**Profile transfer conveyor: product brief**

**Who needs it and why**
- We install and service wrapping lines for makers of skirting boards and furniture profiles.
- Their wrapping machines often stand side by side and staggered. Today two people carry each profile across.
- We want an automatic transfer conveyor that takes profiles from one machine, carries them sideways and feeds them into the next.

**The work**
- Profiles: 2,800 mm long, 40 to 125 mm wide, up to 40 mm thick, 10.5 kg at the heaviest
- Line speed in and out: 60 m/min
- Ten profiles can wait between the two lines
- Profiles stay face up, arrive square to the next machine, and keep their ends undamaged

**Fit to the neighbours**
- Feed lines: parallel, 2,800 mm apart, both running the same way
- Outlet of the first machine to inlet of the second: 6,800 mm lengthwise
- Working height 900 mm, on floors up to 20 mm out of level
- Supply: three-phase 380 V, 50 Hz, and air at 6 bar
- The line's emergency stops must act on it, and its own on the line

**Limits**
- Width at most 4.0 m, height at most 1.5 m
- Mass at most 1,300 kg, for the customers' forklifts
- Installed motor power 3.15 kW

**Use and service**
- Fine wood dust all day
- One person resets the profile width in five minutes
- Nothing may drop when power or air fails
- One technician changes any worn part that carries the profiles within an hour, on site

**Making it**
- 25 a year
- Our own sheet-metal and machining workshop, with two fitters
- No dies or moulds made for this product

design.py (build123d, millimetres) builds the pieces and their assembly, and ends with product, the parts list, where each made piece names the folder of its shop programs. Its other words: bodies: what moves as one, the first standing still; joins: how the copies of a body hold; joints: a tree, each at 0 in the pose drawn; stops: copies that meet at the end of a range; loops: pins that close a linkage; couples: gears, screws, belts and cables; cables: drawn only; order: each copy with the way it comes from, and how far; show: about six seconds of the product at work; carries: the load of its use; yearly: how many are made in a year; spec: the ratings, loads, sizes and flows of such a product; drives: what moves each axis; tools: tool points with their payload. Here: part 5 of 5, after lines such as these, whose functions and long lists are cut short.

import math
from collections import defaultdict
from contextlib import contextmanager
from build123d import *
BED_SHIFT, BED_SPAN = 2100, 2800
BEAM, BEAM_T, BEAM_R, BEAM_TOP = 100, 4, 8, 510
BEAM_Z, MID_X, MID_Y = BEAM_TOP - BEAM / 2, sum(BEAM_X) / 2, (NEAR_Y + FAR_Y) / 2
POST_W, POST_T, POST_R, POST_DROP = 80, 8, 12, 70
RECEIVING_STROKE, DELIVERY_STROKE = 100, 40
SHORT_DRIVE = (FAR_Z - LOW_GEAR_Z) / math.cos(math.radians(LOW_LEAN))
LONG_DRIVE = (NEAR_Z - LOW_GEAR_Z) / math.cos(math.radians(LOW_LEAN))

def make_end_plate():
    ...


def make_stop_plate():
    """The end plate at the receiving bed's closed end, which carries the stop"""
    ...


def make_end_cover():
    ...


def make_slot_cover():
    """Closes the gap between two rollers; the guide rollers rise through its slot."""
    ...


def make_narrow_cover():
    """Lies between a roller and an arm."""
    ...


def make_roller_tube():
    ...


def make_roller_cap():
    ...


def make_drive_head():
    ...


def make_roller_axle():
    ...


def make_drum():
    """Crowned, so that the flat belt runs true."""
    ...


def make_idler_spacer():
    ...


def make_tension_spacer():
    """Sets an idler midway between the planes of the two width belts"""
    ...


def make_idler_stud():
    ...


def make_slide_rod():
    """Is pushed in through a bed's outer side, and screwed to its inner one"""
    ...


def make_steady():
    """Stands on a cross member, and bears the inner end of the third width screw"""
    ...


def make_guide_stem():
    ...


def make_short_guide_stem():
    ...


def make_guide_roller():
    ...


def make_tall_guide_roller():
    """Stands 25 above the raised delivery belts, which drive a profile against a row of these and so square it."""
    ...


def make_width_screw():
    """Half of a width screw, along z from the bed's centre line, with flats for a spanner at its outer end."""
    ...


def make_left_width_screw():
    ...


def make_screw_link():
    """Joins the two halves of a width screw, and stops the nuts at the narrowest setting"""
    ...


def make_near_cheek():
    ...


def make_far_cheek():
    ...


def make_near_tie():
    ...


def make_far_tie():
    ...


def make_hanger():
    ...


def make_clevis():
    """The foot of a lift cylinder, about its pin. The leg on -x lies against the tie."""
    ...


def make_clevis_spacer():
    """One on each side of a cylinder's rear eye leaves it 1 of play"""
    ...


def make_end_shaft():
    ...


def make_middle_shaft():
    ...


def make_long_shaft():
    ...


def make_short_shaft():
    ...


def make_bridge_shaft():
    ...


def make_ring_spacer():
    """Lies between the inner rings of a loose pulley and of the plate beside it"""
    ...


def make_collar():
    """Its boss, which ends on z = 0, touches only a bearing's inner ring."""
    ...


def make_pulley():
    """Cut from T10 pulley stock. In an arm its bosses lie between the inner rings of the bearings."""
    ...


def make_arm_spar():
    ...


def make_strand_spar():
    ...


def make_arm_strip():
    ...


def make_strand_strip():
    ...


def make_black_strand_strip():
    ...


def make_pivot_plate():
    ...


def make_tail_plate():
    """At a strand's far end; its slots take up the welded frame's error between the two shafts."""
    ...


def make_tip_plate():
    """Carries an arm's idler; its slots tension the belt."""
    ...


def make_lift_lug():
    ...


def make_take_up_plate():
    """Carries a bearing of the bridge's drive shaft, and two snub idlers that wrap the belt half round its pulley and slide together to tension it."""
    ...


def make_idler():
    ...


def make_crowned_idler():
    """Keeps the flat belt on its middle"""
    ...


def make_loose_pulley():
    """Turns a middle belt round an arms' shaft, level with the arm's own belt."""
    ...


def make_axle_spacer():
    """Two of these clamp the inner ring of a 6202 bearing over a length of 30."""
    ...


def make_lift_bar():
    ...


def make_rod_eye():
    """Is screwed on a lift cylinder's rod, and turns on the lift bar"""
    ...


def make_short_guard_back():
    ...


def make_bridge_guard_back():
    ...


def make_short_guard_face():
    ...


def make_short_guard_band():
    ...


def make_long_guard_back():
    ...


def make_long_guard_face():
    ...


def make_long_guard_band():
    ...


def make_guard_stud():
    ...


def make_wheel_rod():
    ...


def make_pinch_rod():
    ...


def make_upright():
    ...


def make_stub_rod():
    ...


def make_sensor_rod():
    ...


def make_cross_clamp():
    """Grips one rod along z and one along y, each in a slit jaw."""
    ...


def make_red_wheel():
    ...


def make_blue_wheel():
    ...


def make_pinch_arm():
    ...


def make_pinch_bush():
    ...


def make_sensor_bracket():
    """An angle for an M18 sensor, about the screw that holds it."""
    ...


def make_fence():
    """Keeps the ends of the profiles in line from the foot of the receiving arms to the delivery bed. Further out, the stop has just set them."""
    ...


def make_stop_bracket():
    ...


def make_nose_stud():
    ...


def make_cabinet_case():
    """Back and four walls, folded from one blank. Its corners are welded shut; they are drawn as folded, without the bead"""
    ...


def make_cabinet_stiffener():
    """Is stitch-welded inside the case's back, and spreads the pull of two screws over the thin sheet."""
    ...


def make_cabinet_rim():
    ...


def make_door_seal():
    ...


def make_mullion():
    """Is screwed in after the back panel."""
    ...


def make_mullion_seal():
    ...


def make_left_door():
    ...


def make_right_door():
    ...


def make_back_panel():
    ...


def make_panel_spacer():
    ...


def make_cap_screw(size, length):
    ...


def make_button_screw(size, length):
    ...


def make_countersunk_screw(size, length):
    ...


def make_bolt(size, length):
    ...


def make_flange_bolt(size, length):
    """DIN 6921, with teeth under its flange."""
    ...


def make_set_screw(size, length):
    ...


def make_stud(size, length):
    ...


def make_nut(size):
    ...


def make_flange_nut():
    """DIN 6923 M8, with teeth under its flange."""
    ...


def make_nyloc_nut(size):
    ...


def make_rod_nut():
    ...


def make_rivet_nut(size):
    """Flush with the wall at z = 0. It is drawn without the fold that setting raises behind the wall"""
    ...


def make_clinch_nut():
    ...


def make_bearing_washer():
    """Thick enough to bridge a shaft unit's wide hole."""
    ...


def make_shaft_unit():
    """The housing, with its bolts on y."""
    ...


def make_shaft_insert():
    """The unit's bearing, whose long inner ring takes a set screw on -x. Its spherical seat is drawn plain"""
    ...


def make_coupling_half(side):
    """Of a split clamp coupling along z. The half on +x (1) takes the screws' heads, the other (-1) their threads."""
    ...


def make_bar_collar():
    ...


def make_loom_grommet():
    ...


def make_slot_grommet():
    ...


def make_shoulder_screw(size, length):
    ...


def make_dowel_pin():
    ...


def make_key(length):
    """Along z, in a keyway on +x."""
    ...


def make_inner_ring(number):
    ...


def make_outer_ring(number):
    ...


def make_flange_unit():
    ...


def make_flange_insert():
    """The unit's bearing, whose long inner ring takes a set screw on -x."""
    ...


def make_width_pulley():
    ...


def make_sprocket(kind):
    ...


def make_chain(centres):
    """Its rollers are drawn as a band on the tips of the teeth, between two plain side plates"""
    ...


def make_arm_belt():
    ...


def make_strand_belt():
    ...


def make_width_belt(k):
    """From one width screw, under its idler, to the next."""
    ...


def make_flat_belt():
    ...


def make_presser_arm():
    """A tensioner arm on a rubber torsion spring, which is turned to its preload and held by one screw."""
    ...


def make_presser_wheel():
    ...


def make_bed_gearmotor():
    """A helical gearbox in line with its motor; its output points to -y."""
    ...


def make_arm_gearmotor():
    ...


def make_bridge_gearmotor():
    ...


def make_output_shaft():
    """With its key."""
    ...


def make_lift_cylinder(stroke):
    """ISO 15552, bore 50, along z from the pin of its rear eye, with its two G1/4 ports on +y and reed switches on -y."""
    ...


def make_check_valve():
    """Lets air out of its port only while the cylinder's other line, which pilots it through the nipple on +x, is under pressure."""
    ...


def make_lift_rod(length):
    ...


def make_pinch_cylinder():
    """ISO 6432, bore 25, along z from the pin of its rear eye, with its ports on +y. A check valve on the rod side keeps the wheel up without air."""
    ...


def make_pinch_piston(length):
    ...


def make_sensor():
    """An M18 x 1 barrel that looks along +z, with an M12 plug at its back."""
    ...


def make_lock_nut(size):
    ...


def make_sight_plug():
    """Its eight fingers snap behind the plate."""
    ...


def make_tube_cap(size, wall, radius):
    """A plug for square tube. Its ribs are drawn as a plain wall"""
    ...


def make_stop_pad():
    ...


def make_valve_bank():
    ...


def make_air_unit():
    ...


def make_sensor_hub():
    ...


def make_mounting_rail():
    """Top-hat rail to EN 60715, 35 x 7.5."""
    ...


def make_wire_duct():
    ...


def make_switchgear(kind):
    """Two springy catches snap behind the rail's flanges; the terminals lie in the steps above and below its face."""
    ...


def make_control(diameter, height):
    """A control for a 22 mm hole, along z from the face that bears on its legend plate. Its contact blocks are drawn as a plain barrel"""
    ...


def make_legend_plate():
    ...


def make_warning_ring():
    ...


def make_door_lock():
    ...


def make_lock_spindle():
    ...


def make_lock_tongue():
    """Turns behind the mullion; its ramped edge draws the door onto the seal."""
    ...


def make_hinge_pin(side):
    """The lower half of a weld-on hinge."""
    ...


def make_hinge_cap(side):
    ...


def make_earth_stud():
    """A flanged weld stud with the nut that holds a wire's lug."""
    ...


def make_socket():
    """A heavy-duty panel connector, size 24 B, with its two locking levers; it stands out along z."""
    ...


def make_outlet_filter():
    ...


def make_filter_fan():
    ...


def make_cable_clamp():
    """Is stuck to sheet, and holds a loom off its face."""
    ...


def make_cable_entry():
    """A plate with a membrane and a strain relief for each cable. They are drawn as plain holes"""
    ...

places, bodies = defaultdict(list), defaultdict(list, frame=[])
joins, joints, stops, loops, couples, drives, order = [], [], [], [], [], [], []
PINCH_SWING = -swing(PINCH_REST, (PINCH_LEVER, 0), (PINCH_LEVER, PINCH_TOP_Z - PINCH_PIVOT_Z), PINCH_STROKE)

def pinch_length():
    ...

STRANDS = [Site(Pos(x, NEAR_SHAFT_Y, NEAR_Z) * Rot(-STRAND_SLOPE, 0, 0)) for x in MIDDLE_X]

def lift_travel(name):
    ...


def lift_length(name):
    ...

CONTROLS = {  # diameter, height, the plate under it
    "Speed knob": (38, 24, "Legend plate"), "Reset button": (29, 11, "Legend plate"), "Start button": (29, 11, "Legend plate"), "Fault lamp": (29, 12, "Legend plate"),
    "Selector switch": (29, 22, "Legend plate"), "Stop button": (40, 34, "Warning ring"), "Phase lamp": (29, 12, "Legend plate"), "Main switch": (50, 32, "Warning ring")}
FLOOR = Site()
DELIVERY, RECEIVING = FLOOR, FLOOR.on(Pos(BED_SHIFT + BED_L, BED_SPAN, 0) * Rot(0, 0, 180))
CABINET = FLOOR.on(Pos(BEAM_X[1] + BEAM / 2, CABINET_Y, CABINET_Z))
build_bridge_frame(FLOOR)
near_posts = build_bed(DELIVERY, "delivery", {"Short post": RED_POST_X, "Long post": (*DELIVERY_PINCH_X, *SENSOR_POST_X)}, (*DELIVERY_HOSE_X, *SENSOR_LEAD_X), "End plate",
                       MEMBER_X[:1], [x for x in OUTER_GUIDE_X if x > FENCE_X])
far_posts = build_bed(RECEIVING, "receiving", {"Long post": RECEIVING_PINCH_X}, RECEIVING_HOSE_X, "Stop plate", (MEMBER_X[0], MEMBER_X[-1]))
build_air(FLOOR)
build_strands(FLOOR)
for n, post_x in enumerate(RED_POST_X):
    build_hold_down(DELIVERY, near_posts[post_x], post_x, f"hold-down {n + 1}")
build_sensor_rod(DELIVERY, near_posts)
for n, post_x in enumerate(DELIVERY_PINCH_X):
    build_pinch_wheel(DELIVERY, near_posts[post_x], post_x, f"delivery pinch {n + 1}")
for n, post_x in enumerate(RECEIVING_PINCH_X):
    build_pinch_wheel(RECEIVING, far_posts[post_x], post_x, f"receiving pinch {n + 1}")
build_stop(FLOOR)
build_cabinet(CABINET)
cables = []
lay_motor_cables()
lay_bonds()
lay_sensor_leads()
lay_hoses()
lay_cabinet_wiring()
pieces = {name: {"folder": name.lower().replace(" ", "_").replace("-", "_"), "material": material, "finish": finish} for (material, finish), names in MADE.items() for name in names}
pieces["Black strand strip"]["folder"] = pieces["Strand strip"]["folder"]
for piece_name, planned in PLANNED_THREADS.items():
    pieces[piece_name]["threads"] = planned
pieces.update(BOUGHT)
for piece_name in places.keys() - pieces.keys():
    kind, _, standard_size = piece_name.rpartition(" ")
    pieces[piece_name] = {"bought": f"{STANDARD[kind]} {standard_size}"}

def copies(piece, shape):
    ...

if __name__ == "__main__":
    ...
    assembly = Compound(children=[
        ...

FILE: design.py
        *copies("Slide rod", make_slide_rod()),  # Slide rod
        *copies("Steady", make_steady()),  # Steady
        *copies("Tension spacer", make_tension_spacer()),  # Tension spacer
        *copies("Screw link", make_screw_link()),  # Screw link
        *copies("Width screw", make_width_screw()),  # Width screw
        *copies("Left width screw", make_left_width_screw()),  # Left width screw
        *copies("Guide stem", make_guide_stem()),  # Guide stem
        *copies("Short guide stem", make_short_guide_stem()),  # Short guide stem
        *copies("Drum", make_drum()),  # Drum
        *copies("Idler spacer", make_idler_spacer()),  # Idler spacer
        *copies("Idler", make_idler()),  # Idler
        *copies("Crowned idler", make_crowned_idler()),  # Crowned idler
        *copies("Axle spacer", make_axle_spacer()),  # Axle spacer
        *copies("Idler stud", make_idler_stud()),  # Idler stud
        *copies("Roller axle", make_roller_axle()),  # Roller axle
        *copies("Roller tube", make_roller_tube()),  # Roller tube
        *copies("Roller cap", make_roller_cap()),  # Roller cap
        *copies("Drive head", make_drive_head()),  # Drive head
        *copies("Slot cover", make_slot_cover()),  # Slot cover
        *copies("Narrow cover", make_narrow_cover()),  # Narrow cover
        *copies("End cover", make_end_cover()),  # End cover
        *copies("End plate", make_end_plate()),  # End plate
        *copies("Guide roller", make_guide_roller()),  # Guide roller
        *copies("Tall guide roller", make_tall_guide_roller()),  # Tall guide roller
        *copies("Stop plate", make_stop_plate()),  # Stop plate
        *copies("Near tie", make_near_tie()),  # Near tie
        *copies("Hanger", make_hanger()),  # Hanger
        *copies("Clevis", make_clevis()),  # Clevis
        *copies("Far tie", make_far_tie()),  # Far tie
        *copies("Near cheek", make_near_cheek()),  # Near cheek
        *copies("Far cheek", make_far_cheek()),  # Far cheek
        *copies("Sensor bracket", make_sensor_bracket()),  # Sensor bracket
        *copies("Long guard back", make_long_guard_back()),  # Long guard back
        *copies("Long guard band", make_long_guard_band()),  # Long guard band
        *copies("Guard stud", make_guard_stud()),  # Guard stud
        *copies("Long guard face", make_long_guard_face()),  # Long guard face
        *copies("Short guard back", make_short_guard_back()),  # Short guard back
        *copies("Bridge guard back", make_bridge_guard_back()),  # Bridge guard back
        *copies("Short guard band", make_short_guard_band()),  # Short guard band
        *copies("Short guard face", make_short_guard_face()),  # Short guard face
        *copies("Strand spar", make_strand_spar()),  # Strand spar
        *copies("Strand strip", make_strand_strip()),  # Strand strip
        *copies("Pulley", make_pulley()),  # Pulley
        *copies("Pivot plate", make_pivot_plate()),  # Pivot plate
        *copies("Tail plate", make_tail_plate()),  # Tail plate
        *copies("Loose pulley", make_loose_pulley()),  # Loose pulley
        *copies("Ring spacer", make_ring_spacer()),  # Ring spacer
        *copies("Take-up plate", make_take_up_plate()),  # Take-up plate
        *copies("Black strand strip", make_black_strand_strip()),  # Black strand strip
        *copies("Clevis spacer", make_clevis_spacer()),  # Clevis spacer
        *copies("Rod eye", make_rod_eye()),  # Rod eye
        *copies("Arm spar", make_arm_spar()),  # Arm spar
        *copies("Arm strip", make_arm_strip()),  # Arm strip
        *copies("Tip plate", make_tip_plate()),  # Tip plate
        *copies("Lift lug", make_lift_lug()),  # Lift lug
        *copies("Collar", make_collar()),  # Collar
        *copies("Long shaft", make_long_shaft()),  # Long shaft
        *copies("Middle shaft", make_middle_shaft()),  # Middle shaft
        *copies("End shaft", make_end_shaft()),  # End shaft
        *copies("Short shaft", make_short_shaft()),  # Short shaft
        *copies("Bridge shaft", make_bridge_shaft()),  # Bridge shaft
        *copies("Lift bar", make_lift_bar()),  # Lift bar
        *copies("Cross clamp", make_cross_clamp()),  # Cross clamp
        *copies("Wheel rod", make_wheel_rod()),  # Wheel rod
        *copies("Red wheel", make_red_wheel()),  # Red wheel
        *copies("Sensor rod", make_sensor_rod()),  # Sensor rod
        *copies("Pinch rod", make_pinch_rod()),  # Pinch rod
        *copies("Upright", make_upright()),  # Upright
        *copies("Stub rod", make_stub_rod()),  # Stub rod
        *copies("Pinch arm", make_pinch_arm()),  # Pinch arm
        *copies("Pinch bush", make_pinch_bush()),  # Pinch bush
        *copies("Blue wheel", make_blue_wheel()),  # Blue wheel
        *copies("Stop bracket", make_stop_bracket()),  # Stop bracket
        *copies("Fence", make_fence()),  # Fence
        *copies("Nose stud", make_nose_stud()),  # Nose stud
        *copies("Cabinet case", make_cabinet_case()),  # Cabinet case
        *copies("Cabinet stiffener", make_cabinet_stiffener()),  # Cabinet stiffener
        *copies("Cabinet rim", make_cabinet_rim()),  # Cabinet rim
        *copies("Door seal", make_door_seal()),  # Door seal
        *copies("Panel spacer", make_panel_spacer()),  # Panel spacer
        *copies("Back panel", make_back_panel()),  # Back panel
        *copies("Mullion", make_mullion()),  # Mullion
        *copies("Mullion seal", make_mullion_seal()),  # Mullion seal
        *copies("Left door", make_left_door()),  # Left door
        *copies("Right door", make_right_door()),  # Right door
        *copies("Rivet nut M8", make_rivet_nut(8)),  # Rivet nut M8
        *copies("Rivet nut M6", make_rivet_nut(6)),  # Rivet nut M6
        *copies("Beam cap", make_tube_cap(BEAM, BEAM_T, BEAM_R)),  # Beam cap
        *copies("Post cap", make_tube_cap(POST_W, POST_T, POST_R)),  # Post cap
        *copies("Loom grommet", make_loom_grommet()),  # Loom grommet
        *copies("Slot grommet", make_slot_grommet()),  # Slot grommet
        *copies("Flange bolt M8x12", make_flange_bolt(8, 12)),  # Flange bolt M8x12
        *copies("Photocell", make_sensor()),  # Photocell
        *copies("Lock nut M18", make_lock_nut(18)),  # Lock nut M18
        *copies("Width pulley", make_width_pulley()),  # Width pulley
        *copies("Flange unit", make_flange_unit()),  # Flange unit
        *copies("Flange insert", make_flange_insert()),  # Flange insert
        *copies("Flange bolt M8x25", make_flange_bolt(8, 25)),  # Flange bolt M8x25
        *copies("Dowel pin", make_dowel_pin()),  # Dowel pin
        *copies("Short width belt", make_width_belt(0)),  # Short width belt
        *copies("Long width belt", make_width_belt(1)),  # Long width belt
        *copies("Bed gearmotor", make_bed_gearmotor()),  # Bed gearmotor
        *copies("Bed gearmotor output", make_output_shaft()),  # Bed gearmotor output
        *copies("Flange bolt M8x16", make_flange_bolt(8, 16)),  # Flange bolt M8x16
        *copies("Presser arm", make_presser_arm()),  # Presser arm
        *copies("Presser wheel", make_presser_wheel()),  # Presser wheel
        *copies("Flat belt", make_flat_belt()),  # Flat belt
        *copies("Sight plug", make_sight_plug()),  # Sight plug
        *copies("Shoulder screw 10x50", make_shoulder_screw(10, 50)),  # Shoulder screw 10x50
        *copies("Shoulder screw 10x90", make_shoulder_screw(10, 90)),  # Shoulder screw 10x90
        *copies("Valve bank", make_valve_bank()),  # Valve bank
        *copies("Air unit", make_air_unit()),  # Air unit
        *copies("Sensor hub", make_sensor_hub()),  # Sensor hub
        *copies("Bearing washer", make_bearing_washer()),  # Bearing washer
        *copies("Shaft unit", make_shaft_unit()),  # Shaft unit
        *copies("Shaft insert", make_shaft_insert()),  # Shaft insert
        *copies("Coupling base", make_coupling_half(-1)),  # Coupling base
        *copies("Coupling cap", make_coupling_half(1)),  # Coupling cap
        *copies("Flange nut M8", make_flange_nut()),  # Flange nut M8
        *copies("Check valve", make_check_valve()),  # Check valve
        *copies("Arm gearmotor", make_arm_gearmotor()),  # Arm gearmotor
        *copies("Arm gearmotor output", make_output_shaft()),  # Arm gearmotor output
        *copies("Motor sprocket", make_sprocket("Motor sprocket")),  # Motor sprocket
        *copies("Shaft sprocket", make_sprocket("Shaft sprocket")),  # Shaft sprocket
        *copies("Key 8x7x28", make_key(28)),  # Key 8x7x28
        *copies("Long chain", make_chain(LONG_DRIVE)),  # Long chain
        *copies("Bridge gearmotor", make_bridge_gearmotor()),  # Bridge gearmotor
        *copies("Bridge gearmotor output", make_output_shaft()),  # Bridge gearmotor output
        *copies("Short chain", make_chain(SHORT_DRIVE)),  # Short chain
        *copies("Strand belt", make_strand_belt()),  # Strand belt
        *copies("Black strand belt", make_strand_belt()),  # Black strand belt
        *copies("Receiving cylinder", make_lift_cylinder(RECEIVING_STROKE)),  # Receiving cylinder
        *copies("Receiving piston", make_lift_rod(lift_length("receiving"))),  # Receiving piston
        *copies("Shoulder screw 12x80", make_shoulder_screw(12, 80)),  # Shoulder screw 12x80
        *copies("Rod nut", make_rod_nut()),  # Rod nut
        *copies("Arm belt", make_arm_belt()),  # Arm belt
        *copies("Delivery cylinder", make_lift_cylinder(DELIVERY_STROKE)),  # Delivery cylinder
        *copies("Delivery piston", make_lift_rod(lift_length("delivery"))),  # Delivery piston
        *copies("Bar collar", make_bar_collar()),  # Bar collar
        *copies("Shoulder screw 8x16", make_shoulder_screw(8, 16)),  # Shoulder screw 8x16
        *copies("Pinch cylinder", make_pinch_cylinder()),  # Pinch cylinder
        *copies("Pinch piston", make_pinch_piston(pinch_length())),  # Pinch piston
        *copies("Stop pad", make_stop_pad()),  # Stop pad
        *copies("Left hinge pin", make_hinge_pin(-1)),  # Left hinge pin
        *copies("Right hinge pin", make_hinge_pin(1)),  # Right hinge pin
        *copies("Earth stud", make_earth_stud()),  # Earth stud
        *copies("Cable entry", make_cable_entry()),  # Cable entry
        *copies("Socket", make_socket()),  # Socket
        *copies("Filter fan", make_filter_fan()),  # Filter fan
        *copies("Outlet filter", make_outlet_filter()),  # Outlet filter
        *copies("Clinch nut", make_clinch_nut()),  # Clinch nut
        *copies("Mounting rail", make_mounting_rail()),  # Mounting rail
        *copies("Wire duct", make_wire_duct()),  # Wire duct
        *copies("Inverter", make_switchgear("Inverter")),  # Inverter
        *copies("Controller", make_switchgear("Controller")),  # Controller
        *copies("Safety relay", make_switchgear("Safety relay")),  # Safety relay
        *copies("Power supply", make_switchgear("Power supply")),  # Power supply
        *copies("Control breaker", make_switchgear("Control breaker")),  # Control breaker
        *copies("Contactor", make_switchgear("Contactor")),  # Contactor
        *copies("Main breaker", make_switchgear("Main breaker")),  # Main breaker
        *copies("Terminal block", make_switchgear("Terminal block")),  # Terminal block
        *copies("Earth terminal", make_switchgear("Earth terminal")),  # Earth terminal
        *copies("Cable clamp", make_cable_clamp()),  # Cable clamp
        *copies("Left hinge cap", make_hinge_cap(-1)),  # Left hinge cap
        *copies("Legend plate", make_legend_plate()),  # Legend plate
        *copies("Speed knob", make_control(*CONTROLS["Speed knob"][:2])),  # Speed knob
        *copies("Lock nut M22", make_lock_nut(22)),  # Lock nut M22
        *copies("Reset button", make_control(*CONTROLS["Reset button"][:2])),  # Reset button
        *copies("Start button", make_control(*CONTROLS["Start button"][:2])),  # Start button
        *copies("Fault lamp", make_control(*CONTROLS["Fault lamp"][:2])),  # Fault lamp
        *copies("Selector switch", make_control(*CONTROLS["Selector switch"][:2])),  # Selector switch
        *copies("Warning ring", make_warning_ring()),  # Warning ring
        *copies("Stop button", make_control(*CONTROLS["Stop button"][:2])),  # Stop button
        *copies("Door lock", make_door_lock()),  # Door lock
        *copies("Lock spindle", make_lock_spindle()),  # Lock spindle
        *copies("Lock tongue", make_lock_tongue()),  # Lock tongue
        *copies("Right hinge cap", make_hinge_cap(1)),  # Right hinge cap
        *copies("Phase lamp", make_control(*CONTROLS["Phase lamp"][:2])),  # Phase lamp
        *copies("Main switch", make_control(*CONTROLS["Main switch"][:2])),  # Main switch
        *copies("Bolt M10x100", make_bolt(10, 100)),  # Bolt M10x100
        *copies("Bolt M10x25", make_bolt(10, 25)),  # Bolt M10x25
        *copies("Bolt M10x30", make_bolt(10, 30)),  # Bolt M10x30
        *copies("Bolt M10x35", make_bolt(10, 35)),  # Bolt M10x35
        *copies("Button screw M4x10", make_button_screw(4, 10)),  # Button screw M4x10
        *copies("Button screw M4x6", make_button_screw(4, 6)),  # Button screw M4x6
        *copies("Button screw M4x8", make_button_screw(4, 8)),  # Button screw M4x8
        *copies("Button screw M5x12", make_button_screw(5, 12)),  # Button screw M5x12
        *copies("Button screw M5x8", make_button_screw(5, 8)),  # Button screw M5x8
        *copies("Button screw M6x10", make_button_screw(6, 10)),  # Button screw M6x10
        *copies("Button screw M6x16", make_button_screw(6, 16)),  # Button screw M6x16
        *copies("Button screw M6x20", make_button_screw(6, 20)),  # Button screw M6x20
        *copies("Button screw M8x16", make_button_screw(8, 16)),  # Button screw M8x16
        *copies("Button screw M8x20", make_button_screw(8, 20)),  # Button screw M8x20
        *copies("Button screw M8x25", make_button_screw(8, 25)),  # Button screw M8x25
        *copies("Button screw M8x40", make_button_screw(8, 40)),  # Button screw M8x40
        *copies("Button screw M8x55", make_button_screw(8, 55)),  # Button screw M8x55
        *copies("Cap screw M4x8", make_cap_screw(4, 8)),  # Cap screw M4x8
        *copies("Cap screw M5x16", make_cap_screw(5, 16)),  # Cap screw M5x16
        *copies("Cap screw M6x20", make_cap_screw(6, 20)),  # Cap screw M6x20
        *copies("Cap screw M6x25", make_cap_screw(6, 25)),  # Cap screw M6x25
        *copies("Cap screw M6x50", make_cap_screw(6, 50)),  # Cap screw M6x50
        *copies("Cap screw M6x55", make_cap_screw(6, 55)),  # Cap screw M6x55
        *copies("Cap screw M8x100", make_cap_screw(8, 100)),  # Cap screw M8x100
        *copies("Cap screw M8x16", make_cap_screw(8, 16)),  # Cap screw M8x16
        *copies("Cap screw M8x20", make_cap_screw(8, 20)),  # Cap screw M8x20
        *copies("Cap screw M8x25", make_cap_screw(8, 25)),  # Cap screw M8x25
        *copies("Cap screw M8x30", make_cap_screw(8, 30)),  # Cap screw M8x30
        *copies("Cap screw M8x45", make_cap_screw(8, 45)),  # Cap screw M8x45
        *copies("Cap screw M8x55", make_cap_screw(8, 55)),  # Cap screw M8x55
        *copies("Cap screw M8x60", make_cap_screw(8, 60)),  # Cap screw M8x60
        *copies("Cap screw M8x90", make_cap_screw(8, 90)),  # Cap screw M8x90
        *copies("Countersunk screw M5x20", make_countersunk_screw(5, 20)),  # Countersunk screw M5x20
        *copies("Inner ring 6005", make_inner_ring("6005")),  # Inner ring 6005
        *copies("Inner ring 6202", make_inner_ring("6202")),  # Inner ring 6202
        *copies("Inner ring 6805", make_inner_ring("6805")),  # Inner ring 6805
        *copies("Nut M16", make_nut(16)),  # Nut M16
        *copies("Nyloc nut M10", make_nyloc_nut(10)),  # Nyloc nut M10
        *copies("Nyloc nut M6", make_nyloc_nut(6)),  # Nyloc nut M6
        *copies("Nyloc nut M8", make_nyloc_nut(8)),  # Nyloc nut M8
        *copies("Outer ring 6005", make_outer_ring("6005")),  # Outer ring 6005
        *copies("Outer ring 6202", make_outer_ring("6202")),  # Outer ring 6202
        *copies("Outer ring 6805", make_outer_ring("6805")),  # Outer ring 6805
        *copies("Set screw M5x12", make_set_screw(5, 12)),  # Set screw M5x12
        *copies("Set screw M5x5", make_set_screw(5, 5)),  # Set screw M5x5
        *copies("Set screw M5x8", make_set_screw(5, 8)),  # Set screw M5x8
        *copies("Set screw M6x10", make_set_screw(6, 10)),  # Set screw M6x10
        *copies("Set screw M6x20", make_set_screw(6, 20)),  # Set screw M6x20
        *copies("Set screw M6x6", make_set_screw(6, 6)),  # Set screw M6x6
        *copies("Set screw M6x8", make_set_screw(6, 8)),  # Set screw M6x8
        *copies("Set screw M8x8", make_set_screw(8, 8)),  # Set screw M8x8
        *copies("Stud M16x120", make_stud(16, 120)),  # Stud M16x120
        *copies("Stud M8x55", make_stud(8, 55)),  # Stud M8x55
    ])

product = {
    "name": "Profile infeed and outfeed transfer conveyor",
    "yearly": 25,
    "pieces": dict(sorted(pieces.items())),
    "bodies": dict(bodies),
    "joins": joins,
    "joints": joints,
    "stops": stops,
    "loops": loops,
    "couples": couples,
    "drives": drives,
    "cables": cables,
    "order": order,
    "tools": [{"on": "Arm strip-2", "at": [MID_X, BED_SPAN, 763], "payload_kg": 10.5}, {"on": "Arm strip-6", "at": [MID_X, 0, 875], "payload_kg": 10.5}],
    "carries": [{"on": [f"Roller tube-{k}" for k in range(1, 10)], "newtons": 105}, {"on": ["Strand strip-1", "Strand strip-2", "Strand strip-3", "Black strand strip-1"], "newtons": 1050}],
    "show": [
        {"move": {"receiving drive": 360, "receiving pinch 1": PINCH_SWING, "receiving pinch 2": PINCH_SWING}, "seconds": 1.2, "steady": True},
        {"move": {"receiving pinch 1": 0, "receiving pinch 2": 0, "receiving lift": lift_travel("receiving")}, "seconds": 0.8},
        {"move": {"receiving belts": 540, "bridge belts": 540, "delivery lift": lift_travel("delivery")}, "seconds": 1.2, "steady": True},
        {"move": {"receiving lift": 0, "bridge belts": 1080, "delivery belts": 540}, "seconds": 1.2, "steady": True},
        {"move": {"delivery lift": 0, "delivery pinch 1": PINCH_SWING, "delivery pinch 2": PINCH_SWING}, "seconds": 0.7},
        {"move": {"delivery drive": -360}, "seconds": 1.2, "steady": True}],
    "spec": {"grams": 1230000, "volts": 380, "watts": 3150},
}
